**Benchtop vacuum oven**

**Who needs it, and why**
- Small laboratories and electronics shops dry, cure and outgas samples that would spoil or foam in an ordinary oven.
- They own a vacuum pump but have little bench space, and they want to watch the samples during a run.

**What it must do**
- Have a chamber of at least 40 litres, with two levels that carry 14 kg each.
- Heat the load space to as much as 180 °C, and reach 150 °C within 2 hours.
- Keep the shelves within 10 °C of each other at 110 °C.
- Hold 5 mbar or less with the user's pump.
- Stop heating, and stay off, if the temperature control sticks.
- Shut without tools and seal without anyone leaning on the door. The door opens at least 150°.

**What it must fit**
- Closed, with all projections but without cord: 800 mm deep, 550 mm wide, 720 mm high.
- Mass: 65 kg at most, for two people to lift.
- Supply: 115 V from a NEMA 5-15 outlet, 12 A at most.
- Pump hose: plain tube end, 9.53 mm. Air or purge gas hose: plain tube end, 6.35 mm.

**Environment and standards**
- Indoor bench. Samples give off water and mild solvent vapour, and the inside is wiped with alcohol.
- Electrical safety to IEC 61010-1.

**Business**
- 600 a year, at a factory cost of US$1,200 or less.
- The maker is a sheet-metal shop with some machining. Its press brake can't fold deep, narrow boxes, and the tooling budget covers small tools only.

---

**What the atmosphere does to a 47-litre box**

I take a chamber of 304 × 304 × 508 mm, which is 47 litres. At full vacuum each long wall carries 0.101 MPa × 304 × 508 = 15.6 kN. The door opening carries 9.5 kN over the seal's 306.5 mm square. These loads act while the steel is hot, so I limit wall stress to 73 MPa, two thirds of the proof stress of 304 stainless at 300 °C.

A plain flat wall would need 8 mm plate (0.101 × 304² / (2 × 8²) = 73 MPa). The five walls would then weigh 45 kg. Instead I use 2.5 mm sheet with four welded hoops of 35 mm channel, 120 mm apart, and two ribs on the back. The widest free strip, behind the last hoop, is 86.5 mm: 0.101 × 86.5² / (2 × 2.5²) = 60 MPa. Walls and stiffeners come to about 20 kg, and that saving keeps the oven under its mass limit.

A drawn chamber needs a large press tool, which 600 a year won't pay for. Two identical folded halves and a flat back are welded instead.

**Controls under the chamber, not beside it**

With its hoops and 25 mm of glass wool the chamber is 429 mm wide, and the cabinet 444 mm. A side column for the 140 mm high control panel would bring the oven to about 615 mm, over the limit. So the controls go into a base whose top is 160 mm above the bench. Its deck keeps heat and wool away from the electrics, and its front projects 40 mm as a ledge under the door.

The chamber stands on two channel supports between ceramic washers. The front support fixes the rim's place. The rear one has slots that run front to back, because the 360 mm between them grows about 1.2 mm at 210 °C.

**A door that doesn't carry the vacuum**

A door that squeezes its seal mechanically needs heavy hinges: at only 1 N/mm, the 1,226 mm seal line asks for 1.2 kN. I let the atmosphere do that work. A tempered pane, 348 mm square and 12.7 mm thick, floats in the door and presses straight onto the seal on the chamber's rim. Its stress is 0.287 × 0.101 × 306.5² / 12.7² = 17 MPa. An 8 mm pane would reach 43 MPa, above the 30 MPa I allow.

Six springs start the seal. Each is pressed from 15 to 8.1 mm at 2.2 N/mm, which gives 91 N in all. The silicone gasket has a thin lip standing 0.8 mm over its bead. The springs fold the lip, outside air presses it to the glass, and the bead takes the main load. The pane can move 2.5 mm toward the gasket and 1.5 mm away. If purge gas is left on, the pane starts to lift at about 10 mbar (91 N over 0.094 m²).

With 210 °C in the chamber, the outside of this pane reaches an estimated 170 °C, too hot to touch. So a second tempered pane, 360 mm square and 4 mm thick, covers the window on the door's front. Four studs with spacers hold it 10.8 mm off the steel: air enters at the bottom and leaves at the top, but a 12 mm finger doesn't get in. Plain glass could still pass 100 °C there, so its back has a heat-reflecting coating, which lets it take up about 15% of the radiation. Even with the gap closed, it would get 0.15 × 5.67 × 10⁻⁸ × (443⁴ − 348⁴) = 203 W/m² by radiation and about 3.7 × 95 = 352 W/m² through the air. Given off to the room at 11 W/m²K, that warms it by 555 / 11 = 50 K, to 75 °C in a room at 25 °C.

The latch only has to hold the springs. A half-turn wing draws a hook back 11 mm by a 5.5 mm crank, which stops 7° past centre. The keeper is slotted for adjustment. Two lift-off hinges with 6 mm pins let the door swing 165°.

**Heat without air to carry it**

Heaters inside would sit in solvent vapour and need sealed feed-throughs, so they go outside. Heaters on all four walls would mean sixteen units with their wiring. The cost aim decides for eight, on the side walls only, with 2 mm aluminium angles leading their heat round the corners to floor and ceiling.

Each heater is a nichrome ribbon on mica, giving 125 W. Eight make 1,000 W, or 8.7 A at 115 V. Steel plates and sprung bars hold them to the wall on welded studs, so no screw pierces the chamber.

An electronic controller would regulate more closely. The cost aim favours a bought capillary thermostat, backed by a separate 280 °C cut-out with manual reset. Their bulbs lie on aluminium straps over the ceiling, bolted at both upper corners so that they feel both side walls. The dial has no numbers; the user reads a thermometer through the window.

**Two gas lines, one valve stem**

The pump line has a 6 mm valve seat and the vent line a 4 mm one. Both brass bodies take the same stem, packing, gland washer and follower, so each of those runs at 1,200 a year. Stainless tubes lead to bosses in the chamber's back. The hose ends are clamped to a bracket in the base, which takes the pull of the hoses.

**Making it in a sheet-metal shop**

- Cabinet and door are laser-cut, folded and powder-coated steel of 0.8 to 1.2 mm. A cover with two deep sides won't leave the brake, so its latch side is a separate piece, spot-welded on.
- The chamber's halves, hoops and ribs are folded 304, and its back is a flat sheet. The rim is ground flat after welding, with 0.4 mm left on for it.
- Shelves are folded aluminium, left bare for the vacuum. They slide out for wiping.
- Small tools go where the numbers are. The 32 pressure bars per oven make 19,200 a year and earn a progressive die. Mica sheets are die-cut, and gasket and knobs are moulded.
- Bosses, valve parts, spacers and pins are turned.
- Glass, gauge, thermometer, thermostat, cut-out, switch, fittings, wool and fasteners are bought.

**Order of assembly**

1. Weld the chamber with its hoops, bosses and studs; grind the rim, passivate, and leak-test it bare.
2. Clamp on spreaders, heaters and bulb straps, then the supports.
3. Lay the floor wool on the base, bolt the chamber down, wire the heaters, and fit the apron and control panel.
4. Fit the gas tubes and leak-test them while the chamber's back is still open. Then insulate the back, fit the service panel and bulbs, wire, and lay the side and top wool.
5. Close the bottom, cover and back; fit gasket and shelves.
6. Hang the door with both its panes, the inner one on the bead, fit the latch, then set hinges and keeper.

**Check against the brief**

- Volume: met, 47 litres.
- Shelves: met by calculation. They are designed for 15.8 kg each, at which an evenly loaded 2 mm top sags about 2 mm. Its stress is 155 × 287 / 8 / (483 × 2² / 6) = 17 MPa, or 35 MPa with the load along the middle; 5052 yields at about 75 MPa at 205 °C. The thermometer's dial narrows the front of the lower level to about 230 mm.
- View of samples: met, through a 295 mm square window.
- 180 °C: to be tested; estimated 210 °C in the middle.
- 150 °C in 2 hours: to be tested. Heating about 26 kg of chamber, heaters and supports and 3 kg of shelves by 130 K takes 34 minutes at 1,000 W, before losses.
- 10 °C uniformity: to be tested. On a cold start to 110 °C, spots of the wall may reach an estimated 184 °C. Few heaters and a simple thermostat cause that, and it stays open. The shelves' temperatures must be worked out before release; if they miss, floor and ceiling need their own heaters, or the oven an electronic controller.
- 5 mbar: to be tested.
- Stuck control: the cut-out is there; its action is to be tested.
- Door: opening met, 165°, and no tools. That the springs alone start the seal is to be tested. There is no catch, so a finger holds the door while the hook is swung over.
- Size: met, 705 × 475 × 641 mm over knobs, hinges, latch and tube ends.
- Mass: met by estimate. The pieces add up to about 58 kg. That is above the 49 kg I aimed for, so the oven must be weighed.
- Supply: met, 8.7 A at 115 V and 9.1 A at 120 V.
- Hose ends: met, 9.53 and 6.35 mm.
- Vapour and alcohol: stainless steel, bare aluminium, glass and silicone face the load. How long the silicone gasket lasts in solvent vapour is to be tested.
- IEC 61010-1: to be tested. Every cabinet panel is earthed, and a second pane with a heat-reflecting coating covers the hot one. Its outside reaches an estimated 75 °C in a room at 25 °C, where glass may reach 80 °C. In a room at 40 °C only the air that rises through the gap can keep it under that, so a test must show how hot it gets. With the gap closed the sum gives about 86 °C there: unless a sum with the moving air brings it under 80 °C, the pane needs a better coating. The door's steel round the window has yet to be worked out too.
- Cost: not costed; a priced parts list must be set against the US$1,200. Folded sheet, eight heaters and the capillary thermostat serve it.
- Strength: the walls meet their limit at 300 °C, but spots beside the heaters may pass that, at an estimated 318 °C with the dial at its end and 351 °C if the thermostat sticks. The hoops have the least margin, with estimated local peaks of 97 MPa against a proof stress of 110 MPa. That is more than the two thirds I allow the walls, and at 350 °C the proof stress is only about 104 MPa. The hoops therefore need thicker channel than the 1.2 mm drawn, and a new sum. A vacuum test when hot must then confirm them.

design.py (build123d, millimetres) builds the pieces and their assembly, and ends with product, the parts list, where each made piece names the folder of its shop programs. Part 1 of 5:

FILE: design.py
"""Benchtop vacuum oven, 47 litres, 115 V. The door faces +x, the hinges are on -y, the cabinet's front face is x = 0."""

from collections import namedtuple
from math import copysign, cos, dist, radians, sin, tan

from build123d import *


PX, NX, PY, NY, PZ, NZ = (1, 0, 0), (-1, 0, 0), (0, 1, 0), (0, -1, 0), (0, 0, 1), (0, 0, -1)
SIDES = (-1, 1)

# Fastenings
CLEAR = {3: 3.4, 4: 4.5, 5: 5.5, 6: 6.6}  # clearance holes
CLINCH = {6: (8.7, 11, 4)}  # self-clinching nuts: shank, body, height
PAN_HEAD = {3: (5.6, 2.4), 3.5: (6.6, 2.9), 4: (8, 3.1), 4.2: (8, 3.5), 5: (9.5, 3.7), 6: (12, 4.6)}  # diameter, height
STUD_HEAD = {4: (10, 1.2), 5: (6.5, 0.8), 6: (7.5, 0.8)}  # weld studs, which stand on their head or flange: diameter, height
STUD_Z, STUD_HOLE = STUD_HEAD[4][1], STUD_HEAD[4][0] + 0.5
TAPPING_PILOT, TAPPING_CLEAR, PANEL_PILOT = 2.7, 4, 3.2  # for tapping screws of 3.5, and of 4.2 in the control panel
LOCK_WASHER_T, HINGE_WASHER_T, M6_WASHER_T = 0.5, 1.2, 1.6
LEAD_IN = 0.3  # chamfer at the mouth of a bore or the end of a spigot
Fastening = namedtuple("Fastening", "flats head nut thin_nut washer ring")
M4 = Fastening(flats=7, head=2.8, nut=3.2, thin_nut=2, washer=0.8, ring=0.8)  # across flats, then heights; ring: a crimped terminal
PipeThread = namedtuple("PipeThread", "d pitch drill length tapped drilled hexagon seal seal_t")
G14 = PipeThread(d=13.16, pitch=1.337, drill=11.8, length=12, tapped=15.5, drilled=18.5, hexagon=19, seal=(13.5, 18), seal_t=1.5)  # ISO 228 G1/4, studs and ports to ISO 1179
G18 = PipeThread(d=9.73, pitch=0.907, drill=8.8, length=8, tapped=10.5, drilled=13, hexagon=14, seal=(10, 13.5), seal_t=1)  # ISO 228 G1/8, studs and ports to ISO 1179

# Cabinet
WIDTH, DEPTH, HEIGHT = 444, 592, 641
HALF = WIDTH / 2
AXIS_Z = HEIGHT - HALF  # middle of chamber, door and latch
SKIN, SHEET = 1.0, 1.2
LID = 0.8  # rear panel and bottom plate
BACK_X = SKIN - DEPTH
SEAM, CORNER = 0.3, 2
MOUTH = 159  # half of the opening round the chamber
REAR_FLANGE, SERVICE_FLANGE = 18, 9
BASE_Z, DECK_Z, BASE_X = 9, 160, 40
BASE_HALF = HALF - SKIN
UNDER_DECK = DECK_Z - SHEET
APRON_H = AXIS_Z - MOUTH - DECK_Z
APRON_FOOT, APRON_SILL, BASE_RETURN = 15, 6, 38
COVER_EDGE_Z, COVER_CORNER, COVER_SCREW_PITCH = 145.5, 5, 155
COVER_LAP = 16
COVER_SCREWS = [(-54 - COVER_SCREW_PITCH * i, 150) for i in range(4)]
REAR_SEAM_Z = DECK_Z - REAR_FLANGE
REAR_SCREW_EDGE, REAR_SCREW_Y = 11, 110
DECK_END_SCREWS = [(s * REAR_SCREW_Y, DECK_Z - REAR_SCREW_EDGE) for s in SIDES]
COVER_END_SCREWS = [(s * (HALF - REAR_SCREW_EDGE), z) for s in SIDES for z in (190, 395, 600)] + [(s * REAR_SCREW_Y, HEIGHT - REAR_SCREW_EDGE) for s in SIDES]
SERVICE_SCREWS = [(s * (HALF - REAR_SCREW_EDGE), z) for s in SIDES for z in (30, 120)]
APRON_SCREWS = [(-9, y) for y in (-200, 0, 200)]
FOOT_INSET, FOOT_WEB, FOOT_ROOM = 20, 3, 12
FOOT_Y = BASE_HALF - 2 * SHEET - FOOT_INSET
FEET = [(x, s * FOOT_Y) for x in (BASE_X - SHEET - FOOT_INSET, BACK_X + SHEET + FOOT_INSET) for s in SIDES]
BOTTOM_SCREWS = [(x, s * FOOT_Y) for x in (-20, -275, -530) for s in SIDES]
VENT_SLOT = 3  # air enters the base by the bottom plate and leaves at the back
Grille = namedtuple("Grille", "at slots pitch length")
BOTTOM_VENTS = Grille(at=[(-50, 0), (-500, 0)], slots=12, pitch=14, length=50)
REAR_VENT = Grille(at=(50, 110), slots=15, pitch=10, length=30)
TUBE_NOTCH = (-555, 135, 195)  # front end and sides of the deck's notch for the risers
RISER_RELIEF, RISER_RELIEF_Y = 4, 150  # the service panel's top flange is cut back behind the risers, which move as the chamber grows

# Chamber
BORE, CHAMBER_DEPTH, RIM_X = 304, 508, 11
WALL = 2.5
INNER, OUTER = BORE / 2, BORE / 2 + WALL
END_X = RIM_X - CHAMBER_DEPTH
END_OUT_X = END_X - WALL
RIB_W, RIB_H, RIB_T = 35, 35, 1.2
HOOP_OUT = OUTER + RIB_H
HOOPS, FIRST_HOOP, HOOP_PITCH = 4, -33, 120
HOOP_X = [FIRST_HOOP - HOOP_PITCH * i for i in range(HOOPS)]
BAY_X = [x - HOOP_PITCH / 2 for x in HOOP_X]
BACK_RIB_Y = 55
SUPPORT_X = [HOOP_X[0], HOOP_X[-1]]
SUPPORT_T, SUPPORT_W, SUPPORT_STUD_Y, SUPPORT_SCREW_Y, SUPPORT_EDGE = 2, 30, 140, 200, 15
SUPPORT_WINDOW, SUPPORT_WINDOW_R, SUPPORT_WINDOW_PITCH = 65, 10, 85
THERMAL_WASHER, THERMAL_BORE = 3, 8  # a support lies between ceramic washers
LOCATING_SLOT, GROWTH_Y, GROWTH_X = 6.2, 1, 2  # the front support fixes the rim's place; the chamber grows sideways in both, and back in the rear one
SUPPORT_H = AXIS_Z - HOOP_OUT - THERMAL_WASHER - DECK_Z
SUPPORT_GRIP = 2 * THERMAL_WASHER + SUPPORT_T
SUPPORT_SCREWS = [(x, s * SUPPORT_SCREW_Y) for x in SUPPORT_X for s in SIDES]
GASKET_IN, GASKET_OUT, GASKET_R, GASKET_SKIRT, GASKET_FACE, BEAD_R = 296, 319, 3, 8, 3, 2
GASKET_LIP = [(2.2, 0), (3.7, 0), (3.7, 0.4), (5.9, 2.5), (5.9, 2.8), (5.5, 2.8)]  # outward from the bead's middle, and over the face
SPLICE_L, SPLICE_W = 2, 1.5  # a seam mark in the middle of each side, inside the bead
GASKET_GRIP, GASKET_RAMP, GASKET_STEP = 10, 8, 0.5  # the inner leg thins out toward the chamber, so that a shelf rides over it
GASKET_NIP = 0.25  # by which each leg grips the rim
RIM_STOCK = 0.4  # ground off the welded chamber, which leaves its rim flat
SHELF_W, SHELF_L, SHELF_H, SHELF_T, SHELF_X = 287, 483, 90, 2, -3
SHELF_FOOT = 27  # the upper shelf still stands on the lower when they lie against opposite walls
TOE_L, TOE_RISE, TOE_RELIEF = 12, 4, 4  # each foot is turned up at the front
HOLDER_X, HOLDER_Z, HOLDER_PITCH = -24, 60, 30  # the dial thermometer's bracket, inside a shelf's side
HOLDER_W, HOLDER_H, HOLDER_LEG, HOLDER_REACH = 20, 40, 37, 27
HOLDER_SCREWS = [(HOLDER_X, SHELF_W / 2, HOLDER_Z + s * HOLDER_PITCH / 2) for s in SIDES]
THERMOMETER_D, THERMOMETER_H, THERMOMETER_TICKS = 45, 10, 26
THERMOMETER_STEM, THERMOMETER_L, THERMOMETER_BUSH = 4, 100, 8

# Heating and insulation
WELD_LAND = 4.5  # beside each hoop: for a fillet of 1.5, its land of 1.5, and the scatter of hoops and studs in their jig
HEATER_W, HEATER_L = HOOP_PITCH - RIB_W - 2 * WELD_LAND, 296
SPREADER_T, SPREADER_LEG, SPREADER_HOLE, LEG_STUDS = 2, 115, 7.5, (25, 100)  # the studs are counted from the chamber's corner
SPREADER_GAP, SPREADER_SLOT = 10, 2  # over the chamber's seam, and each way at a stud: together they take up the weldment's size
SPREADER_STUD_L, HEATER_STUD_L = 12, 16
CUP_BORE, CUP_D, CUP_T, CUP_FREE, CUP_FITTED = 5.2, 15, 0.5, 1, 0.6  # a disc spring under each nut, half a turn from first touch: 290 N
MICA_T, FORMER_T = 0.5, 0.8
CLAMP_PLATE_T, CLAMP_FLANGE, CLAMP_WAIST = 0.6, 6, 50
BAR_L, BAR_W, BAR_H, BAR_T = HEATER_W - 4, 20, 8, 1
RIBBON_W, RIBBON_T, RIBBON_PITCH, ZONE_TURNS = 0.4, 0.1, 4.5, 18  # in two zones on each of two formers: 106 ohm, 125 W at 115 V
WINDING_T = FORMER_T + 2 * RIBBON_T
HEATER_T, FORMER_Z = WINDING_T + 2 * MICA_T, MICA_T + RIBBON_T
PLATE_TOP = HEATER_T + CLAMP_PLATE_T
HEATER_GRIP = SPREADER_T + PLATE_TOP + BAR_T
FORMER_X, FORMER_W, FORMER_L, FORMER_NOTCH, FORMER_PLAY = 20, 26, 260, 1, 0.2
ZONE_Y = [s * 80 for s in SIDES]  # near the corners, from where the spreaders feed floor and ceiling
ZONES = [[y + RIBBON_PITCH * (i - (ZONE_TURNS - 1) / 2) for i in range(ZONE_TURNS)] for y in ZONE_Y]
TURN_Y = ZONES[0] + ZONES[1]
POST_X, POST_Y, POST_HOLE, BRIDGE_RIVET_X = 13, -137, 9, 28
POSTS, BRIDGE_RIVETS = ([(s * x, POST_Y) for s in SIDES] for x in (POST_X, BRIDGE_RIVET_X))
TAIL_T, TAIL_W, TAIL_PAD, TAIL_KEY, TAIL_KEY_Y = 0.3, 2.6, 5, 12, -123.5
BRIDGE_L, BRIDGE_W, BRIDGE_H, BRIDGE_FOOT, BRIDGE_PLAY = 68, 19, 5, (41, 14, 4), 0.5  # the foot's length, width and radius
POST_Z, POST_NUT_Z = FORMER_Z + FORMER_T + M4.head, PLATE_TOP + BRIDGE_H + M4.washer  # where a post's head and its lower nut bear
HEATER_STUD_PITCH = 46
HEATER_STUDS = [(0, y + s * HEATER_STUD_PITCH / 2) for y in ZONE_Y for s in SIDES]
RIVET_D, RIVET_HOLE, RIVET_ROOM, RIVET_WASHER_T, HEATER_RIVETS = 3, 3.2, 6.5, 0.5, [(0, y) for y in ZONE_Y]
BULB_D, BULB_L, BULB_SLOT, BULB_PLAY = 6, 75, 5.4, 1
BULB_BAYS = (3, 2)  # counted from 0 at the door: the cut-out's bulb and the thermostat's feel different heaters
STRAP_W, STRAP_FOOT, STRAP_RISE = 56, 38, 12
STRAP_TOP = STRAP_RISE + SPREADER_T
BULB_Z = ((BULB_D / 2) ** 2 - (BULB_SLOT / 2) ** 2) ** 0.5  # over the strap
CLIP_T, CLIP_BEND, CLIP_PRELOAD, CLIP_W, CLIP_L, CLIP_PITCH = 0.4, 4, 0.4, 50, 52, 38
CAPILLARY_D, CAPILLARY_Y, CAPILLARY_ROOM = 1.2, 80, 12
CHAMBER_EARTH_AT = (BAY_X[2], 10)
WOOL, COLLAR_WOOL, BOSS_HOLE, WOOL_WIRE_HOLE, WOOL_NUT_HOLE = 25, 13, 30, 36, 18
HEATER_WOOL, PORT_SEAM_Y = RIB_H - HEATER_STUD_L, 103  # the back's insulation is parted beside the ports, and goes on when their nuts are tight
WOOL_OUT = HOOP_OUT + WOOL
COLLAR_HALF = WOOL_OUT - 5
WOOL_FRONT_X, WOOL_BACK_X = HOOP_X[0] + RIB_W / 2, END_OUT_X - RIB_H
FLOOR_WOOL = 55
PAD_FOOT = DECK_Z + FLOOR_WOOL - AXIS_Z
LACE_D, LACE_R, LACE_EYE = 1.2, 1.8, (6, 14)  # wire, its bends and its eyes
LACE_X = (SUPPORT_T + LACE_EYE[0] - SUPPORT_W) / 2
LACE_HOLE_D, LACE_HOLE_Z = 3, 15  # in a support's web, over its screws
HEATER_HOLES = [(x, s * 160) for s in SIDES for x in BAY_X]
EARTH_HOLE, CAPILLARY_HOLES = (CHAMBER_EARTH_AT[0], -45), [(-574, -160), (-574, 95)]
WIRE_HOLES = [*HEATER_HOLES, EARTH_HOLE, *CAPILLARY_HOLES]
WIRE_HOLE_D, GROMMET_BORE, GROMMET_BARB, GROMMET_FLANGE = 16, 10, 0.8, 2

# Door
DOOR_X0, DOOR_X1, DOOR_RETURN, WELD_GAP = 14.5, BASE_X, 19, 0.2
DOOR_INSIDE_X = DOOR_X1 - SHEET
WINDOW, WINDOW_R = 295, 20
SPARE_HOLE, EDGE_HOLES, RETURN_HOLE_Y = 3, [(x, 63) for x in (21.5, 31)], (-200, 0, 200)
PANE, PANE_T, PANE_X = 348, 12.7, 16
PANE_OUT, PANE_IN = 2.5, 1.5  # float: the pane follows the gasket through 1.3 of draw-in or set, 0.3 of glass and 0.3 of play, and 10 mbar of purge gas lifts it
PAD, PAD_LAP, RAIL_TOP = 1, 8, 202
PAD_BACK, PAD_RIB, RIB_SQUEEZE = 3, 1, 0.5  # a rib at the lip's edge grips the glass with 450 N, so that the springs can't cock the rail
GLAZING_PLAY = 2  # over the pane, which stands in the lower rail
PAD_FLOOR = (PANE + GLAZING_PLAY) / 2
RAIL_X = PANE_X + PANE_T + PAD  # where rail and strip meet
PANE_STUD_Y, PANE_STUD_Z = (-152, 0, 152), 189
PANE_STUDS = [(y, AXIS_Z + s * PANE_STUD_Z) for s in SIDES for y in PANE_STUD_Y]
SPARE_STUDS = [(s * 184, AXIS_Z + t * 152) for s in SIDES for t in SIDES]
SPACER_BORE, SPACER_D, GUIDE_D, GUIDE_HOLE = 5.2, 9.5, 7, 8
SPRING_WIRE, SPRING_D, SPRING_COILS, SPRING_FREE = 1.0, 12, 3, 15
SPRING_FITTED = DOOR_INSIDE_X - RAIL_X - SKIN
SPACER_STOP = SPRING_FITTED - PANE_IN - STUD_HEAD[5][1]
SPACER_L = SPACER_STOP + PANE_IN + 2 * SKIN + PANE_OUT
GUARD, GUARD_T, GUARD_HOLE, GUARD_STUD_L = 360, 4, 10, 25  # the second pane, on the door's front
GUARD_STUDS = [(s * 165, AXIS_Z + t * 150) for s in SIDES for t in SIDES]
GUARD_STOP, GUARD_SPACER_D = 8, 12  # air passes behind the guard pane, but a finger of 12 doesn't
GUARD_X = DOOR_X1 + STUD_HEAD[5][1] + GUARD_STOP + GROMMET_FLANGE
GUARD_NUT_X = GUARD_X + GUARD_T + GROMMET_FLANGE

# Hinges
LEAF_T, LEAF_W, LEAF_H, LEAF_R, CURL = 2, 26.5, 66, 15, 300
HINGE_PIN, COLLAR, PIN_L = 6, 1, LEAF_H - 2
PIN_KNURL_D, PIN_PLAY, PIN_TAPER = HINGE_PIN + 0.08, 0.2, 1.5
KNUCKLE_R = HINGE_PIN / 2 + LEAF_T
HINGE_X, HINGE_Y = 7.5, -HALF - KNUCKLE_R
HINGE_Z = [AXIS_Z + s * 187 for s in SIDES]
LEAF_HOLE_X, LEAF_HOLE_Z = 17.5, 19.5
LEAF_SLOT = 1  # each way under the washers: the door is set to the chamber's rim
DOOR_SWING = 165
LONG_SCREW_L, CAP_D, CAP_L, CAP_FLOOR = 30, 10, 12, 2.5  # the door's two inner hinge screws reach toward the glass, under rubber caps
HINGE_SCREW_Z = [z + s * LEAF_HOLE_Z for z in HINGE_Z for s in SIDES]

# Latch: its own x runs toward the door, y down and z away from the cabinet's side, from under the hub
LATCH_X = -30
LATCH_T, SLEEVE_T, HOOK_T, WING_T = 1.5, 1.2, 1.2, 2.5
LATCH_PLAY, DISC_PLAY = 0.2, 0.05
KEEPER_W, KEEPER_BEND, KEEPER_LIP, KEEPER_SLOT = 52, 31.5, 3.5, 6
KEEPER_RAMP, KEEPER_RISE, RAMP_ANGLE = 40.5, 2.5, 35
KEEPER_SCREWS = [(63.5, -17.5), (51.5, 0), (63.5, 17.5)]
HOOK_Z = KEEPER_RISE + 4.5 * HOOK_T  # the keeper's lip lies in the middle of the hook's bend
HOOK_BEND = KEEPER_BEND + KEEPER_LIP - HOOK_T * cos(radians(30))  # the lip's two edges bear in it
HOOK_W, HOOK_NOSE_W, HOOK_TAPER, HOOK_TIP, HOOK_TAIL = 31.2, 21, (23, 31), 1.5, -22
DISC_D, DISC_Z = 22, HOOK_Z + HOOK_T + LATCH_PLAY
SLEEVE_LOW, SLEEVE_TOP = HOOK_Z - LATCH_PLAY - SLEEVE_T, DISC_Z + LATCH_T + DISC_PLAY + SLEEVE_T
SLEEVE_W, SLEEVE_LIP, SLEEVE_ENDS, SLEEVE_TAIL, SLEEVE_CURL = 35, 5.5, (-23, 16), 4, 280
WAVE_D, WAVE_T, WAVES, WAVE_FREE, WAVE_FITTED = 24, 0.25, 3, 1.4, 1  # the washer that brakes the hub
HUB_D, SPIGOT_D, NOTCH, HUB_PIN, HUB_PIN_L = 27, 17, 4, 3, 10
HUB_Z, HUB_TOP = SLEEVE_TOP + WAVE_FITTED, DISC_Z + HUB_PIN_L
WING_Z, NOTCH_Y = HUB_Z + NOTCH / 2, (SPIGOT_D + NOTCH) / 2 + LATCH_PLAY
WING_TAB, WING_TAB_ENDS, WING_HOLE, WING_HOLES = 2.8, (10, 15), 9, [(-16, s * 24) for s in SIDES]
WING_OUTLINE = [(WING_TAB / 2, 17, 1), (-3.5, 20.5, 4), (-8.5, 35, 10), (-29, 35, 10), (-24.5, 0, 50)]  # half of it: corners with their radii
LATCH_BASE_W, LATCH_BASE_END, LATCH_BASE_RIM, CHEEK_FOOT = 40, -56, 7, -40
LATCH_STOP_X, LATCH_STOP_W = -17, 30  # a tab under the sleeve keeps the open latch out of the door's way
PIVOT_D, PIVOT_X, CHEEK_R = 3, -30, 4.6
PIVOT_Z = SLEEVE_TOP - SLEEVE_T - (PIVOT_D + LATCH_PLAY) / 2
CRANK, CRANK_D, PAST_CENTRE = 5.5, 5, 7
CRANK_HEAD, PEENED_HEAD = (11, 1.5), (5, 1.3)  # diameter, height
CRANK_AT = (-CRANK * cos(radians(PAST_CENTRE)), CRANK * sin(radians(PAST_CENTRE)))
HUB_PINS = [(s * CRANK_AT[0], s * CRANK_AT[1]) for s in SIDES]
WING_TURN, LATCH_SWING, LATCH_OPEN = 180 + 2 * PAST_CENTRE, 171, 80
LATCH_SCREWS = [(-45, s * 10) for s in SIDES]

# Tapped plates behind hinges, latch, keeper and feet, each as thick as its thread's diameter
Backing = namedtuple("Backing", "width length middle holes thread pitch")
HINGE_BAR = Backing(25, WIDTH - 10, middle=-5, holes=[(0, z - AXIS_Z) for z in HINGE_SCREW_Z], thread=5, pitch=0.8)
DOOR_HINGE_PLATE = Backing(15, LEAF_H - 6, middle=0, holes=[(0, s * LEAF_HOLE_Z) for s in SIDES], thread=5, pitch=0.8)
LATCH_PLATE = Backing(50, 60, middle=LATCH_SCREWS[0][0], holes=LATCH_SCREWS, thread=5, pitch=0.8)
KEEPER_PLATE = Backing(20, 70, middle=(DOOR_X0 + DOOR_X1) / 2 - LATCH_X, holes=KEEPER_SCREWS, thread=3, pitch=0.5)
FOOT_PLATE = Backing(2 * FOOT_INSET, 2 * FOOT_INSET, middle=0, holes=[(0, 0)], thread=4, pitch=0.7)

# Control panel: places are (y, z)
CONTROL_Z = 83
PANEL_AT, PANEL_W, PANEL_H, PANEL_R, PANEL_T = (38.5, CONTROL_Z), 353, 140, 10, 1.5
PANEL_WINDOW = (329, 116, 5)  # in the base: width, height, radius
PANEL_X = BASE_X + PANEL_T
PANEL_SCREWS = [(PANEL_AT[0] + 128.5 * i, CONTROL_Z + 65 * s) for s in SIDES for i in (-1, 0, 1)]
SWITCH_AT, SWITCH_HOLE, ROCKER_W, ROCKER_H, ROCK = (-82, CONTROL_Z), (22, 28), 18, 21, 10
DIAL_AT, DIAL_SCREW, DIAL_SWEEP, DIAL_TICKS, ENGRAVED = (7.5, CONTROL_Z), 23, 300, 19, 0.3
DIAL_MARKS = [(90 + DIAL_SWEEP * (i / (DIAL_TICKS - 1) - 0.5), 27, 30 if i % 2 else 33) for i in range(DIAL_TICKS)]  # angle, inner and outer radius
LAMP_AT, LAMP_HOLE = (DIAL_AT[0], 43), 8
GAUGE_AT, GAUGE_D, GAUGE_FACE, GAUGE_SWEEP, GAUGE_TICKS = (121, CONTROL_Z), 63, 60, 270, 31
GAUGE_MARKS = [(90 + GAUGE_SWEEP * (i / (GAUGE_TICKS - 1) - 0.5), 25 if i % 5 else 22, 28) for i in range(GAUGE_TICKS)]
GAUGE_DEPTH, GAUGE_STUD, GAUGE_STUD_L = 24, 22, 8
BEZEL_GASKET, BEZEL_GAP = 1.5, 1  # the clamp seats on the case with the gasket squeezed to the gap
GAUGE_CLAMP_W, GAUGE_CLAMP_L, GAUGE_CLAMP_HOLE, CLAMP_T = 30, 75, 21, 1.5
BEZEL_D, GAUGE_CLAMP_Z = 71, -GAUGE_DEPTH - CLAMP_T
SPINDLE, SPINDLE_PLAY, SPINDLE_HOLE, SPINDLE_FLAT, FLAT_L = 6, 0.05, 9, 2.4, 11
BUSH_D, BUSH_L, SET_SCREW_L, SET_SCREW_CORE = 14, 12, 5, 2.5
KNOB_PARTING = BUSH_L + 2  # where a valve's knob is widest
KNOB_RIM, KNOB_DISH, KNOB_EDGE, KNOB_DRAFT, FLUTE_DEPTH = 5.5, 1.5, 2.5, 0.4, 1.2
Knob = namedtuple("Knob", "d hub height flutes flute_d")
VACUUM_KNOB = Knob(d=47.5, hub=22, height=20, flutes=12, flute_d=10)
VENT_KNOB = Knob(d=36, hub=20, height=21, flutes=8, flute_d=14)
DIAL_KNOB_X, DIAL_KNOB_D, DIAL_KNOB_H, DIAL_FLUTES = PANEL_X + 1.5, 36, 19, 24
DIAL_SKIRT_D, DIAL_SKIRT_H, DIAL_DRAFT, DIAL_CAP_D, DIAL_RECESS = 38, 3, 0.7, 32, 0.8

# Valves: heights are counted from the tip of the shut stem
CONE_TIP, CONE_L, NOSE_D = 2, 6, 6.8
STEM_THREAD, STEM_PITCH, THREAD_FROM, THREAD_TO, LIFT = 8, 1, 25, 35, 4
TAPPED_TO, GLAND_FLOOR, VALVE_TURNS = THREAD_FROM - 2 * STEM_PITCH, THREAD_TO + LIFT, 360 * LIFT / STEM_PITCH
GLAND_D, GLAND_WASHER, PACKING_L, FOLLOWER_L, STEM_CLEAR = 10, 1, 5, 3, SPINDLE + 0.2
PACKING_BORE = 5.9  # tight on the stem before the nut squeezes it
PACKING_TOP = GLAND_FLOOR + GLAND_WASHER + PACKING_L
FOLLOWER_TOP = PACKING_TOP + FOLLOWER_L
NECK_TOP, KNOB_SEAT, SIDE_PORT, VALVE_END = FOLLOWER_TOP - 1, 54, 13, -21
STEM_L = KNOB_SEAT + BUSH_L - 0.5
NECK_PITCH, RELIEF_W, RELIEF_DEPTH, NUT_RELIEF = 1, 2, 0.8, 0.3
NUT_SKIRT, NUT_CROWN, PANEL_NUT_T = 7, 2.5, 4
VALVE_Y = 184
GasLine = namedtuple("GasLine", "at body thick neck hexagon shoulder seat thread tube wall nut grommet port boss spigot passage")
VACUUM = GasLine(at=(VALVE_Y, 50), body=35, thick=25, neck=18, hexagon=22, shoulder=27, seat=6, thread=G14, tube=9.53, wall=0.9, nut=17, grommet=14,
                 port=(132, 283), boss=20, spigot=12, passage=8)
VENT = GasLine(at=(VALVE_Y, 124), body=25, thick=20, neck=14, hexagon=17, shoulder=31, seat=4, thread=G18, tube=6.35, wall=0.9, nut=14, grommet=10,
               port=(118, AXIS_Z), boss=17, spigot=8, passage=5)
PORT_Y, PORT_X = 146, -DEPTH - 26
TUBE_CLAMP_L, TUBE_CLAMP_W, TUBE_CLAMP_H, TUBE_CLAMP_PITCH, TUBE_CLAMP_GAP = 37, 30, 27, 20, 0.6  # DIN 3015-1
ANCHOR_X, ANCHOR_Y = -520, PORT_Y + TUBE_CLAMP_H / 2  # the bracket that takes the hoses' push, pull and twist
ANCHOR_W, ANCHOR_T, ANCHOR_TAB, ANCHOR_HOLE, ANCHOR_PITCH = 50, 1.5, 18, 11, 34
ANCHOR_SCREWS, ANCHOR_STUDS = ([(x, ANCHOR_Y + s * ANCHOR_HOLE) for x in (ANCHOR_X - ANCHOR_PITCH / 2, ANCHOR_X + ANCHOR_PITCH / 2)] for s in SIDES)
TUBE_CLAMP_Z = [line.at[1] + s * TUBE_CLAMP_PITCH / 2 for line in (VACUUM, VENT) for s in SIDES]
FITTING_L, SOCKET, BOSS_L = 24, 12, 22
SEAT = FITTING_L - SOCKET  # from a fitting's shoulder or middle to the end of its tube
TUBE_R, RISER_X, TEE_X = 24, -576, -100
GAUGE_STEM_X = BASE_X - GAUGE_DEPTH - 10
GAUGE_SEAL, GAUGE_SEAL_T = (5.2, 9.5), 1.5  # EN 837-1 flat seal under a G1/4 stem

# Electrics: a tab is given by its number and its root in the unit
TAB_T = {6.3: 0.8, 4.8: 0.8, 2.8: 0.5}  # IEC 61210 push-on tabs: thickness by width
THERMOSTAT_BACK, SWITCH_BACK, LAMP_BACK, FUSE_BACK, BLOCK_TOP = -34, -20, -28, -30, 9
THERMOSTAT_TABS = {"1": (-10, -12, THERMOSTAT_BACK), "2": (10, -12, THERMOSTAT_BACK)}
THERMOSTAT_EARTH, CAPILLARY_ROOT = {"1": (-10, 12, THERMOSTAT_BACK)}, (10, 12, THERMOSTAT_BACK)
SWITCH_TABS = dict(zip("1245", [(s * 5.5, t * 7, SWITCH_BACK) for s in SIDES for t in SIDES]))
LAMP_TABS = dict(zip("12", [(0, s * 2.5, LAMP_BACK) for s in SIDES]))
FUSE_TABS = dict(zip("12", [(0, s * 3.8, FUSE_BACK) for s in SIDES]))
CUTOUT_AT, CUTOUT_BACK, CUTOUT_BUSH, CUTOUT_BUSH_L, CUTOUT_WASHER_T = (-165, 60), -30, 10, 9, 0.9
CUTOUT_TABS, CUTOUT_ROOT = {"1": (-10, -8, CUTOUT_BACK), "2": (0, -8, CUTOUT_BACK)}, (10, 10, CUTOUT_BACK)
BLOCK_AT, BLOCK_STUD, BLOCK_FOOT, BLOCK_WAYS, TAB_PITCH, POLE_Y = (-273, 0), 52, 4, 10, 9, 10
BLOCK_TABS = {f"{pole}{i + 1}": (TAB_PITCH * (i - (BLOCK_WAYS - 1) / 2), s * POLE_Y, BLOCK_TOP) for pole, s in zip("LN", SIDES) for i in range(BLOCK_WAYS)}
EARTH_STUDS = [(-490, -40), (-400, -45), (-95, 0), (-510, 5), (-50, -50)]  # for cord, chamber, thermostat, service panel and control panel
EARTH_TAB_ROOT, EARTH_TAB_X, EARTH_TAB_Z, BOTTOM_EARTH_AT = (4, 0, 6), -574, 330, (-430, 20)  # for the leads of the panels that come off
DECK_TAB_Y = (-60, -30)  # for cover and rear panel
RING_TOP, POST_RING_Z = STUD_Z + M4.ring, POST_NUT_Z + M4.thin_nut  # on a ring terminal lies a serrated washer, then the nut
LOOM_Y, TIE_X = -105, (-455, -350, -185, -125)
TIE_MOUNT_W, TIE_MOUNT_T, TIE_MOUNT_H = 19, 1.5, 5
HEATER_TIES = [(x, s * 135) for s in SIDES for x in HOOP_X[1::2]]
CAPILLARY_TIES = [(-520, CAPILLARY_HOLES[0][1]), *[(x, CAPILLARY_HOLES[1][1]) for x in (-130, -440)]]
TIE_MOUNTS = [*[(x, LOOM_Y) for x in TIE_X], *HEATER_TIES, *CAPILLARY_TIES]
FUSE_AT, GLAND_AT, REAR_EARTH_AT, PANEL_EARTH_AT = (-120, 95), (-60, 95), (-85, 45), (-45, 105)
FUSE_HOLE, GLAND_HOLE = 12.2, 16.2
CORD_D, CORD_L, PLUG_W = 8, 1800, 25
TAPE_AT, HANK_R, HANK_TURN, PLUG_TAIL = (20, 300), 90, 565, 400  # the oven is delivered with its cord taped to its back in two turns
PLUG_AT = (PORT_X + PLUG_W / 2, TAPE_AT[0], PLUG_W / 2)


# Features

def block(xs, ys, zs, mode=Mode.ADD):
    """A box between two x, two y and two z."""
    with Locations(Vector(sum(xs), sum(ys), sum(zs)) / 2):
        Box(*(abs(b - a) for a, b in (xs, ys, zs)), mode=mode)


def both(half, middle=0):
    return middle - half, middle + half


def outline(points):
    """A polygon; a third number rounds that corner."""
    with BuildSketch() as sketch:
        Polygon(*[p[:2] for p in points], align=None)
        for x, y, radius in (p for p in points if len(p) == 3):
            fillet(sketch.vertices().sort_by_distance((x, y, 0))[0], radius)
    return sketch.sketch


def mirrored(points):
    """A half outline on +y, completed about the x axis."""
    return [*points, *[(x, -y, *r) for x, y, *r in reversed(points) if y]]


def rounded(width, height, radius, at=(0, 0)):
    return outline([(at[0] + u * width / 2, at[1] + v * height / 2, radius) for u, v in ((-1, -1), (1, -1), (1, 1), (-1, 1))])


def hexagon(across_flats):
    with BuildSketch() as sketch:
        RegularPolygon(across_flats / 2, 6, major_radius=False)
    return sketch.sketch


def slot(start, end, width):
    with BuildSketch() as sketch:
        SlotCenterPoint((Vector(start) + Vector(end)) / 2, end, width)
    return sketch.sketch


def prism(sketch, axis, span, mode=Mode.ADD):
    """Extrudes a sketch over a span of X (sketched in y, z), Y (in x, z) or Z (in x, y)."""
    plane, way = {"X": (Plane.YZ, PX), "Y": (Plane.XZ, PY), "Z": (Plane.XY, PZ)}[axis]
    extrude(Pos(Vector(way) * min(span)) * (plane * sketch), amount=abs(span[1] - span[0]), dir=way, mode=mode)


def folded(line, t, bend=1):
    """The section of a sheet that lies to the left of a mould line, bent to an inside radius of so many thicknesses."""
    inside, outside = (bend * t,), (bend * t + t,)
    points = [Vector(p) for p in line]
    ways = [(b - a).normalized() for a, b in zip(points, points[1:])]
    near, far = [], []
    for point, a, b in zip(points, [ways[0], *ways], [*ways, ways[-1]]):
        across = point + Vector(-a.Y - b.Y, a.X + b.X) * (t / (1 + a.dot(b)))
        radii = ((), ()) if a is b else (outside, inside) if a.cross(b).Z > 0 else (inside, outside)
        near.append((point.X, point.Y, *radii[0]))
        far.append((across.X, across.Y, *radii[1]))
    return outline(near + far[::-1])


def curl(centre, radius, t, angle):
    """The section of a rolled edge, which starts above its centre and runs anticlockwise."""
    with BuildSketch() as sketch:
        with BuildLine():
            inner, outer = (CenterArc(centre, r, 90, angle) for r in (radius, radius + t))
            Line(inner @ 0, outer @ 0)
            Line(inner @ 1, outer @ 1)
        make_face()
    return sketch.sketch


def hem(bend, way, z, leg, t):
    """The section of an open hem, bent to an inside radius of one thickness about (bend, z). It bulges toward way; a positive leg returns above, a negative one below."""
    with BuildSketch() as sketch:
        with Locations((bend, z)):
            Circle(2 * t)
            Circle(t, mode=Mode.SUBTRACT)
        split(bisect_by=Plane((bend, 0, 0), z_dir=(way, 0, 0)))
        with Locations((bend - way * abs(leg) / 2, z + copysign(1.5 * t, leg))):
            Rectangle(abs(leg), t)
    return sketch.sketch


def turned(profile, mode=Mode.ADD):
    """Revolves an outline of (radius, z) about Z."""
    revolve(Plane.XZ * outline(profile), Axis.Z, mode=mode)


def rod(points, way, d, length, mode=Mode.ADD):
    with Locations(*[Plane(p, z_dir=way) for p in points]):
        Cylinder(d / 2, length, align=(Align.CENTER, Align.CENTER, Align.MIN), mode=mode)


def holes(points, way, d, depth):
    rod(points, way, d, depth, Mode.SUBTRACT)


def disc(d, span, mode=Mode.ADD):
    rod([(0, 0, min(span))], PZ, d, abs(span[1] - span[0]), mode)


def bore(d, span):
    disc(d, span, Mode.SUBTRACT)


def blind_hole(point, way, d, depth):
    """A drilled hole with its point of 118 degrees."""
    holes([point], way, d, depth)
    with Locations(Plane(Vector(point) + Vector(way) * depth, z_dir=way)):
        Cone(d / 2, 0, 0.3 * d, align=(Align.CENTER, Align.CENTER, Align.MIN), mode=Mode.SUBTRACT)


def lead_in(mouth, way, d):
    """Chamfers the mouth of a hole."""
    with Locations(Plane(mouth, z_dir=way)):
        Cone(d / 2 + LEAD_IN, d / 2 - LEAD_IN, 2 * LEAD_IN, align=(Align.CENTER, Align.CENTER, Align.MIN), mode=Mode.SUBTRACT)


def pipe_port(mouth, way, thread):
    """A tapped port to ISO 228, which is sealed on its face."""
    blind_hole(mouth, way, thread.drill, thread.drilled)
    holes([mouth], way, thread.d, thread.tapped)
    lead_in(mouth, way, thread.d)


def hex_bar(across_flats, span):
    """A hexagon with its corners turned off at both ends."""
    (z0, z1), r = span, across_flats / 2
    with BuildPart() as part:
        prism(hexagon(across_flats), "Z", span)
        turned([(0, z0), (0.96 * r, z0), (1.2 * r, z0 + 0.14 * r), (1.2 * r, z1 - 0.14 * r), (0.96 * r, z1), (0, z1)], Mode.INTERSECT)
    return part.part


def tabs(roots, width, length, turn=0):
    """Push-on tabs, which stand away from z = 0."""
    for x, y, z in roots:
        with Locations((x, y, z + copysign(length / 2, z))):
            Box(width, TAB_T[width], length, rotation=(0, 0, turn))


def tick(angle, r0, r1, width):
    return Rot(0, 0, angle) * outline([(r0, -width / 2), (r1, -width / 2), (r1, width / 2), (r0, width / 2)])


# Cabinet: the origin is on the bench, under the middle of the front face

def make_base():
    """An upside-down pan: deck and ledge, front wall with the panel's window, sides with returns and rear flanges."""
    bend, side, front = 2 * SHEET, BASE_HALF, BASE_X - SHEET - SEAM
    length = (BACK_X + bend, BASE_X - bend)
    with BuildPart() as part:
        prism(folded([(side - BASE_RETURN, BASE_Z), (side, BASE_Z), (side, DECK_Z), (-side, DECK_Z), (-side, BASE_Z), (BASE_RETURN - side, BASE_Z)], SHEET), "X", length)
        prism(folded([(BASE_X, BASE_Z), (BASE_X, DECK_Z), (0, DECK_Z)], SHEET), "Y", both(side - bend))
        block((BASE_X - SHEET, BASE_X), both(side), (BASE_Z, DECK_Z - bend))
        prism(folded([(BACK_X + REAR_FLANGE, DECK_Z), (BACK_X, DECK_Z), (BACK_X, REAR_SEAM_Z)], SHEET), "Y", (REAR_FLANGE + 1 - side, TUBE_NOTCH[1]))
        for s in SIDES:
            block((0, front), (s * side, s * (side - SHEET)), (BASE_Z + bend, DECK_Z - bend))
            prism(folded([(BACK_X + REAR_FLANGE, s * side), (BACK_X, s * side), (BACK_X, s * (side - REAR_FLANGE))][::s], SHEET), "Z", (BASE_Z + bend, DECK_Z - bend))
            holes([(x, s * side, z) for x, z in COVER_SCREWS], (0, -s, 0), TAPPING_PILOT, SHEET)
        block((BACK_X, TUBE_NOTCH[0]), TUBE_NOTCH[1:], (UNDER_DECK, DECK_Z), Mode.SUBTRACT)
        prism(rounded(*PANEL_WINDOW, PANEL_AT), "X", (BASE_X - SHEET, BASE_X), Mode.SUBTRACT)
        holes([(BASE_X, y, z) for y, z in PANEL_SCREWS], NX, PANEL_PILOT, SHEET)
        holes([(BACK_X, y, z) for y, z in DECK_END_SCREWS + SERVICE_SCREWS], PX, TAPPING_PILOT, SHEET)
        for places, d in ((APRON_SCREWS, TAPPING_CLEAR), (SUPPORT_SCREWS, CLINCH[6][0]), (WIRE_HOLES, WIRE_HOLE_D)):
            holes([(x, y, DECK_Z) for x, y in places], NZ, d, SHEET)
        for places, d in ((FEET, CLEAR[4]), (BOTTOM_SCREWS, TAPPING_PILOT)):
            holes([(x, y, BASE_Z) for x, y in places], PZ, d, SHEET)
    return part.part


def cover_side(s, top):
    """One side of the cover, with its skirt, its mitred front flange, which runs down behind the apron, and a narrow one for the rear panel."""
    bend, sill = 2 * SKIN, DECK_Z + 3 * SKIN
    root, eave = HALF - 3 * SKIN, HEIGHT - 3 * SKIN - SEAM
    prism(outline([(BACK_X + bend, top), (BACK_X + bend, COVER_EDGE_Z, COVER_CORNER), (-bend, COVER_EDGE_Z, COVER_CORNER), (-bend, top)]), "Y", (s * HALF, s * BASE_HALF))
    prism(folded([(0, s * root), (0, s * HALF), (-20, s * HALF)][::s], SKIN), "Z", (sill, eave))
    prism(outline([(s * root, eave), (s * MOUTH, AXIS_Z + MOUTH - SEAM), (s * MOUTH, sill), (s * root, sill)]), "X", (-SKIN, 0))
    prism(folded([(BACK_X + REAR_FLANGE, s * HALF), (BACK_X, s * HALF), (BACK_X, s * (HALF - REAR_FLANGE))][::s], SKIN), "Z", (DECK_Z + 1, HEIGHT - REAR_FLANGE - SEAM))
    holes([(x, s * HALF, z) for x, z in COVER_SCREWS], (0, -s, 0), TAPPING_CLEAR, SKIN)
    holes([(BACK_X, y, z) for y, z in COVER_END_SCREWS], PX, TAPPING_PILOT, SKIN)


def make_cover():  # a U as deep as this won't leave the brake, so the latch side is spot-welded to a lap
    """Top and hinge side."""
    bend, lintel, root = 2 * SKIN, AXIS_Z + MOUTH, HALF - 3 * SKIN
    with BuildPart() as part:
        prism(folded([(BASE_HALF, HEIGHT - COVER_LAP), (BASE_HALF, HEIGHT), (-HALF, HEIGHT), (-HALF, lintel)], SKIN), "X", (BACK_X + bend, -bend))
        prism(folded([(0, lintel), (0, HEIGHT), (BACK_X, HEIGHT), (BACK_X, HEIGHT - REAR_FLANGE)], SKIN), "Y", both(root))
        for s in SIDES:
            prism(outline([(s * root, AXIS_Z + root), (s * MOUTH, lintel), (s * root, lintel)]), "X", (-SKIN, 0), Mode.SUBTRACT)
        cover_side(-1, lintel)
        holes([(HINGE_X - LEAF_HOLE_X, -HALF, z) for z in HINGE_SCREW_Z], PY, CLEAR[5], SKIN)
    return part.part


def make_cover_side():
    with BuildPart() as part:
        cover_side(1, HEIGHT - SKIN / 2)
        holes([(LATCH_X + u, HALF, AXIS_Z - v) for u, v in LATCH_SCREWS], NY, CLEAR[5], SKIN)
    return part.part


def make_apron():
    """The front face under the chamber's mouth, lapped over the cover's flanges; it stands on z = 0."""
    with BuildPart() as part:
        prism(folded([(-APRON_FOOT, 0), (SKIN, 0), (SKIN, APRON_H - 2 * SKIN)], SKIN), "Y", both(HALF - 2 * SKIN))
        prism(folded([(SKIN, APRON_H / 2), (SKIN, APRON_H), (-APRON_SILL, APRON_H)], SKIN), "Y", both(MOUTH - SKIN))
        holes([(x, y, 0) for x, y in APRON_SCREWS], PZ, TAPPING_PILOT, SKIN)
    return part.part


def make_rear_panel():
    top = HEIGHT - SKIN
    with BuildPart() as part:
        prism(rounded(2 * BASE_HALF, top - REAR_SEAM_Z, CORNER, (0, (top + REAR_SEAM_Z) / 2)), "X", (-LID, 0))
        holes([(0, y, z) for y, z in COVER_END_SCREWS + DECK_END_SCREWS], NX, TAPPING_CLEAR, LID)
    return part.part


def make_service_panel():
    """Closes the back of the base, and carries the fuse, the cut-out and the cord. It draws off the port tubes on the slack of its leads."""
    top = REAR_SEAM_Z - SEAM
    with BuildPart() as part:
        prism(folded([(SERVICE_FLANGE, top), (-SKIN, top), (-SKIN, BASE_Z), (SERVICE_FLANGE, BASE_Z)], SKIN), "Y", both(BASE_HALF - BASE_RETURN - 1))
        prism(rounded(2 * BASE_HALF, top - BASE_Z - 4 * SKIN, CORNER, (0, (top + BASE_Z) / 2)), "X", (-SKIN, 0))
        block((SERVICE_FLANGE - RISER_RELIEF, SERVICE_FLANGE), (RISER_RELIEF_Y, BASE_HALF), (top - SKIN, top), Mode.SUBTRACT)
        holes([(0, y, z) for y, z in SERVICE_SCREWS], NX, TAPPING_CLEAR, SKIN)
        for at, d in ((FUSE_AT, FUSE_HOLE), (GLAND_AT, GLAND_HOLE), (CUTOUT_AT, CUTOUT_BUSH + 0.2), *[((PORT_Y, line.at[1]), line.grommet) for line in (VACUUM, VENT)]):
            holes([(0, *at)], NX, d, SKIN)
        with BuildSketch(Plane.YZ), Locations(REAR_VENT.at), GridLocations(REAR_VENT.pitch, 0, REAR_VENT.slots, 1):
            SlotOverall(REAR_VENT.length, VENT_SLOT, rotation=90)
        extrude(amount=-SKIN, mode=Mode.SUBTRACT)
    return part.part


def make_bottom_plate():
    """Its corners clear the feet, so that it comes off while the oven stands on them."""
    with BuildPart() as part:
        with BuildSketch():
            with Locations(((BACK_X + BASE_X) / 2, 0)):
                RectangleRounded(BASE_X - BACK_X - SKIN, 2 * (BASE_HALF - 2 * SKIN), CORNER)
            with Locations(*[(x + copysign(FOOT_ROOM, x), y + copysign(FOOT_ROOM, y)) for x, y in FEET]):
                RectangleRounded(4 * FOOT_ROOM, 4 * FOOT_ROOM, FOOT_ROOM, mode=Mode.SUBTRACT)
            with Locations(*BOTTOM_VENTS.at), GridLocations(0, BOTTOM_VENTS.pitch, 1, BOTTOM_VENTS.slots):
                SlotOverall(BOTTOM_VENTS.length, VENT_SLOT, mode=Mode.SUBTRACT)
        extrude(amount=-LID)
        holes(BOTTOM_SCREWS + ANCHOR_SCREWS, NZ, TAPPING_CLEAR, LID)
    return part.part


def tapped_plate(plate):
    with BuildPart() as part:
        prism(rounded(plate.width, plate.length, CORNER, (plate.middle, 0)), "Z", (0, plate.thread))
        holes(plate.holes, PZ, plate.thread, plate.thread)
    return part.part


def make_hinge_bar():
    return tapped_plate(HINGE_BAR)


def make_door_hinge_plate():
    return tapped_plate(DOOR_HINGE_PLATE)


def make_latch_plate():
    return tapped_plate(LATCH_PLATE)

def make_keeper_plate():
    return tapped_plate(KEEPER_PLATE)


def make_foot_plate():
    """Welded into a corner of the base, it leads a foot's load into both walls."""
    return tapped_plate(FOOT_PLATE)


def support(stud_slot):
    """A channel across the deck; the windows in its web hold back the chamber's heat."""
    half, bend, foot, head = SUPPORT_W / 2, 2 * SUPPORT_T, SUPPORT_SCREW_Y + SUPPORT_EDGE, SUPPORT_STUD_Y + SUPPORT_EDGE
    with BuildPart() as part:
        prism(folded([(half, SUPPORT_H), (-half, SUPPORT_H), (-half, 0), (half, 0)], SUPPORT_T), "Y", both(foot))
        for s in SIDES:
            prism(outline([(s * foot, SUPPORT_EDGE), (s * head, SUPPORT_H - SUPPORT_EDGE), (s * head, SUPPORT_H), (s * foot, SUPPORT_H)]), "X", both(half), Mode.SUBTRACT)
            prism(Pos(0, s * SUPPORT_STUD_Y) * stud_slot, "Z", (SUPPORT_H - SUPPORT_T, SUPPORT_H), Mode.SUBTRACT)
        with BuildSketch(Plane.YZ), Locations((0, SUPPORT_H / 2)), GridLocations(SUPPORT_WINDOW_PITCH, 0, 3, 1):
            RectangleRounded(SUPPORT_WINDOW, SUPPORT_H - 2 * (bend + SUPPORT_EDGE), SUPPORT_WINDOW_R)
        extrude(amount=-half, mode=Mode.SUBTRACT)
        holes([(0, s * SUPPORT_SCREW_Y, 0) for s in SIDES], PZ, CLEAR[6], SUPPORT_T)
        holes([(-half, s * SUPPORT_SCREW_Y, LACE_HOLE_Z) for s in SIDES], PX, LACE_HOLE_D, SUPPORT_T)
    return part.part


def make_front_support():
    return support(slot((0, -GROWTH_Y), (0, GROWTH_Y), LOCATING_SLOT))


def make_rear_support():
    return support(slot((0, 0), (-GROWTH_X, 0), THERMAL_BORE))


# Chamber

def chamber_shell(stock):
    with BuildPart() as part:
        prism(folded([(-OUTER, 0), (-OUTER, -OUTER), (OUTER, -OUTER), (OUTER, 0)], WALL), "X", (-CHAMBER_DEPTH, stock))
    return part.part


def make_chamber_half():
    """Floor or ceiling with half of each side, where the seams are dressed flush; the origin is the middle of the rim."""
    return chamber_shell(0)


def make_chamber_back():
    with BuildPart() as part:
        prism(rounded(2 * OUTER, 2 * OUTER, 2 * WALL), "X", (-WALL, 0))
        for line in (VACUUM, VENT):
            holes([(0, line.port[0], line.port[1] - AXIS_Z)], NX, line.spigot, WALL)
    return part.part


def rib_section():
    return folded([(RIB_W / 2, 0), (RIB_W / 2, RIB_H), (-RIB_W / 2, RIB_H), (-RIB_W / 2, 0)], RIB_T)


def make_hoop_channel():
    """One side of a stiffening hoop: it stands on its toes; legs and web meet those of the next, and are welded all across."""
    rise = RIB_H - 2 * RIB_T
    with BuildPart() as part:
        prism(rib_section(), "Y", both(OUTER + rise))
        block(both(RIB_W / 2 - 2 * RIB_T), both(HOOP_OUT - RIB_T), (RIB_H - RIB_T, RIB_H))
        for s in SIDES:
            prism(outline([(s * OUTER, 0), (s * (OUTER + rise), 0), (s * (OUTER + rise), rise)]), "X", both(RIB_W), Mode.SUBTRACT)
    return part.part


def make_back_rib():
    with BuildPart() as part:
        prism(rib_section(), "Y", both(OUTER))
    return part.part


def boss(line):
    """A half coupling; its spigot is welded into the chamber's back from inside."""
    spigot, r = line.spigot / 2 - 0.1, line.boss / 2
    with BuildPart() as part:
        turned([(0, -WALL), (spigot - LEAD_IN, -WALL), (spigot, LEAD_IN - WALL), (spigot, 0), (r, 0), (r, BOSS_L - 0.5), (r - 0.5, BOSS_L), (0, BOSS_L)])
        bore(line.passage, (-WALL, BOSS_L))
        pipe_port((0, 0, BOSS_L), NZ, line.thread)
    return part.part


def make_vacuum_boss():
    return boss(VACUUM)


def make_vent_boss():
    return boss(VENT)


def gasket_core():
    """The room for the chamber's rim, and that under the inner leg's ramp."""
    with BuildPart() as part:
        with BuildSketch():
            RectangleRounded(2 * (OUTER - GASKET_NIP), 2 * (OUTER - GASKET_NIP), 2 * WALL - GASKET_NIP)
            RectangleRounded(2 * (INNER + GASKET_NIP), 2 * (INNER + GASKET_NIP), WALL + GASKET_NIP, mode=Mode.SUBTRACT)
        extrude(amount=-GASKET_GRIP)
        loft([Pos(0, 0, z - GASKET_GRIP) * rounded(size, size, GASKET_R / 2) for z, size in ((0, BORE - 2 * GASKET_STEP), (GASKET_RAMP, GASKET_IN))], ruled=True)
    return part.part


def make_gasket():
    """A U section of 70 Shore A that straddles the rim; z = 0 is the groove's floor.

    The thin lip stands 0.8 over the bead and starts the seal, since the outside air presses it to the glass. The bead carries the vacuum's load.
    """
    middle = INNER + WALL / 2
    with BuildPart() as part:
        prism(rounded(GASKET_OUT, GASKET_OUT, GASKET_R), "Z", (-GASKET_SKIRT, GASKET_FACE))
        prism(rounded(2 * middle, 2 * middle, 1.5 * WALL), "Z", (-GASKET_GRIP, 0))
        prism(rounded(GASKET_IN, GASKET_IN, GASKET_R / 2), "Z", (-GASKET_GRIP, GASKET_FACE), Mode.SUBTRACT)
        fillet(part.edges().group_by(Axis.Z)[-1], 1)
        add(gasket_core(), mode=Mode.SUBTRACT)
        path = (Pos(0, 0, GASKET_FACE) * rounded(2 * middle, 2 * middle, 1.5 * WALL)).wire()
        with BuildSketch(Plane(path @ 0, x_dir=(path % 0).cross(Vector(PZ)), z_dir=-(path % 0))):
            Circle(BEAD_R)
            Polygon(*GASKET_LIP, align=None)
        sweep(path=path)
        with BuildSketch(Plane.XY.offset(GASKET_FACE)), PolarLocations(middle - BEAD_R - SPLICE_L / 2, 4):
            Rectangle(SPLICE_L + 0.2, SPLICE_W)
        extrude(amount=SEAM)
    return part.part


def make_shelf():
    half, root, relief = SHELF_W / 2, -TOE_L - TOE_RELIEF, 3 * SHELF_T
    with BuildPart() as part:
        prism(folded([(half - SHELF_FOOT, 0), (half, 0), (half, SHELF_H), (-half, SHELF_H), (-half, 0), (SHELF_FOOT - half, 0)], SHELF_T), "X", (-SHELF_L, 0))
        block((root, 0), both(half), (0, relief), Mode.SUBTRACT)
        for s in SIDES:
            prism(folded([(root, 0), (-TOE_L, 0), (0, TOE_RISE)], SHELF_T), "Y", (s * (half - SHELF_FOOT), s * (half - relief)))
        holes(HOLDER_SCREWS, NY, CLEAR[3], SHELF_T)
    return part.part


def make_thermometer_bracket():
    """An angle that turns the dial to the window; z = 0 is the shelf's side."""
    half = HOLDER_W / 2
    with BuildPart() as part:
        prism(folded([(-half, 0), (half, 0), (half, HOLDER_LEG)], SKIN), "Y", both(HOLDER_H / 2))
        fillet(part.edges().filter_by(Axis.X).group_by(Axis.Z)[-1], 6)
        holes([(0, y) for y in both(HOLDER_PITCH / 2)], PZ, CLEAR[3], SKIN)
        holes([(half, 0, HOLDER_REACH)], NX, THERMOMETER_BUSH + 0.4, SKIN)
    return part.part


def make_thermometer():
    """Case with scale and pointer, a threaded bush and the stem; z = 0 is the case's back."""
    r, face = THERMOMETER_D / 2, THERMOMETER_H - 2
    with BuildPart() as part:
        turned([(0, 0), (r, 0, 3), (r, THERMOMETER_H, 1), (r - 2, THERMOMETER_H), (r - 2, face), (0, face)])
        disc(THERMOMETER_BUSH, (-THERMOMETER_BUSH, 0))
        disc(THERMOMETER_STEM, (-THERMOMETER_L, 0))
        for i in range(THERMOMETER_TICKS):
            prism(tick(90 + GAUGE_SWEEP * (i / (THERMOMETER_TICKS - 1) - 0.5), r - (6 if i % 5 else 8), r - 3, 0.6), "Z", (face - ENGRAVED, face), Mode.SUBTRACT)
        prism(tick(90 + 0.4 * GAUGE_SWEEP, -4, r - 9, 1.2), "Z", (face, face + 1))
    return part.part


# Heating: z = 0 is the wall or the spreader that a piece lies on

def spreader_slot(start, end):
    return slot((0, start - SPREADER_SLOT), (0, end + SPREADER_SLOT), SPREADER_HOLE)


def make_heat_spreader():
    """An angle that leads half a heater's heat round one corner of the chamber, and lies on both walls there whatever the box's size.

    Its leg drops over the studs, and slides on them until the other face meets the side wall.
    """
    out = OUTER + SPREADER_T
    with BuildPart() as part:
        prism(folded([(out, -SPREADER_LEG), (out, SPREADER_T), (SPREADER_GAP / 2, SPREADER_T)], SPREADER_T), "X", both(HEATER_W / 2))
        for y in (ZONE_Y[1], *both(HEATER_STUD_PITCH / 2, ZONE_Y[1])):
            prism(spreader_slot(y, y), "Z", (0, SPREADER_T), Mode.SUBTRACT)
        for stud in LEG_STUDS:
            prism(spreader_slot(-stud - HEATER_STUD_L, -stud), "Y", (OUTER, out), Mode.SUBTRACT)
    return part.part


def mica_sheet(t):
    """The heater's outline, with the holes for its rivets and for the studs."""
    prism(rounded(HEATER_W, HEATER_L, CORNER), "Z", (0, t))
    holes(HEATER_STUDS, PZ, CLEAR[6], t)
    holes(HEATER_RIVETS, PZ, RIVET_HOLE, t)


def make_heater_mica():
    """Lies between the winding and the spreaders."""
    with BuildPart() as part:
        mica_sheet(MICA_T)
    return part.part


def make_cover_mica():
    """Covers the winding; the heads of the posts and of the bridge's rivets lie in its holes."""
    with BuildPart() as part:
        mica_sheet(MICA_T)
        holes(POSTS, PZ, POST_HOLE, MICA_T)
        holes(BRIDGE_RIVETS, PZ, RIVET_ROOM, MICA_T)
    return part.part
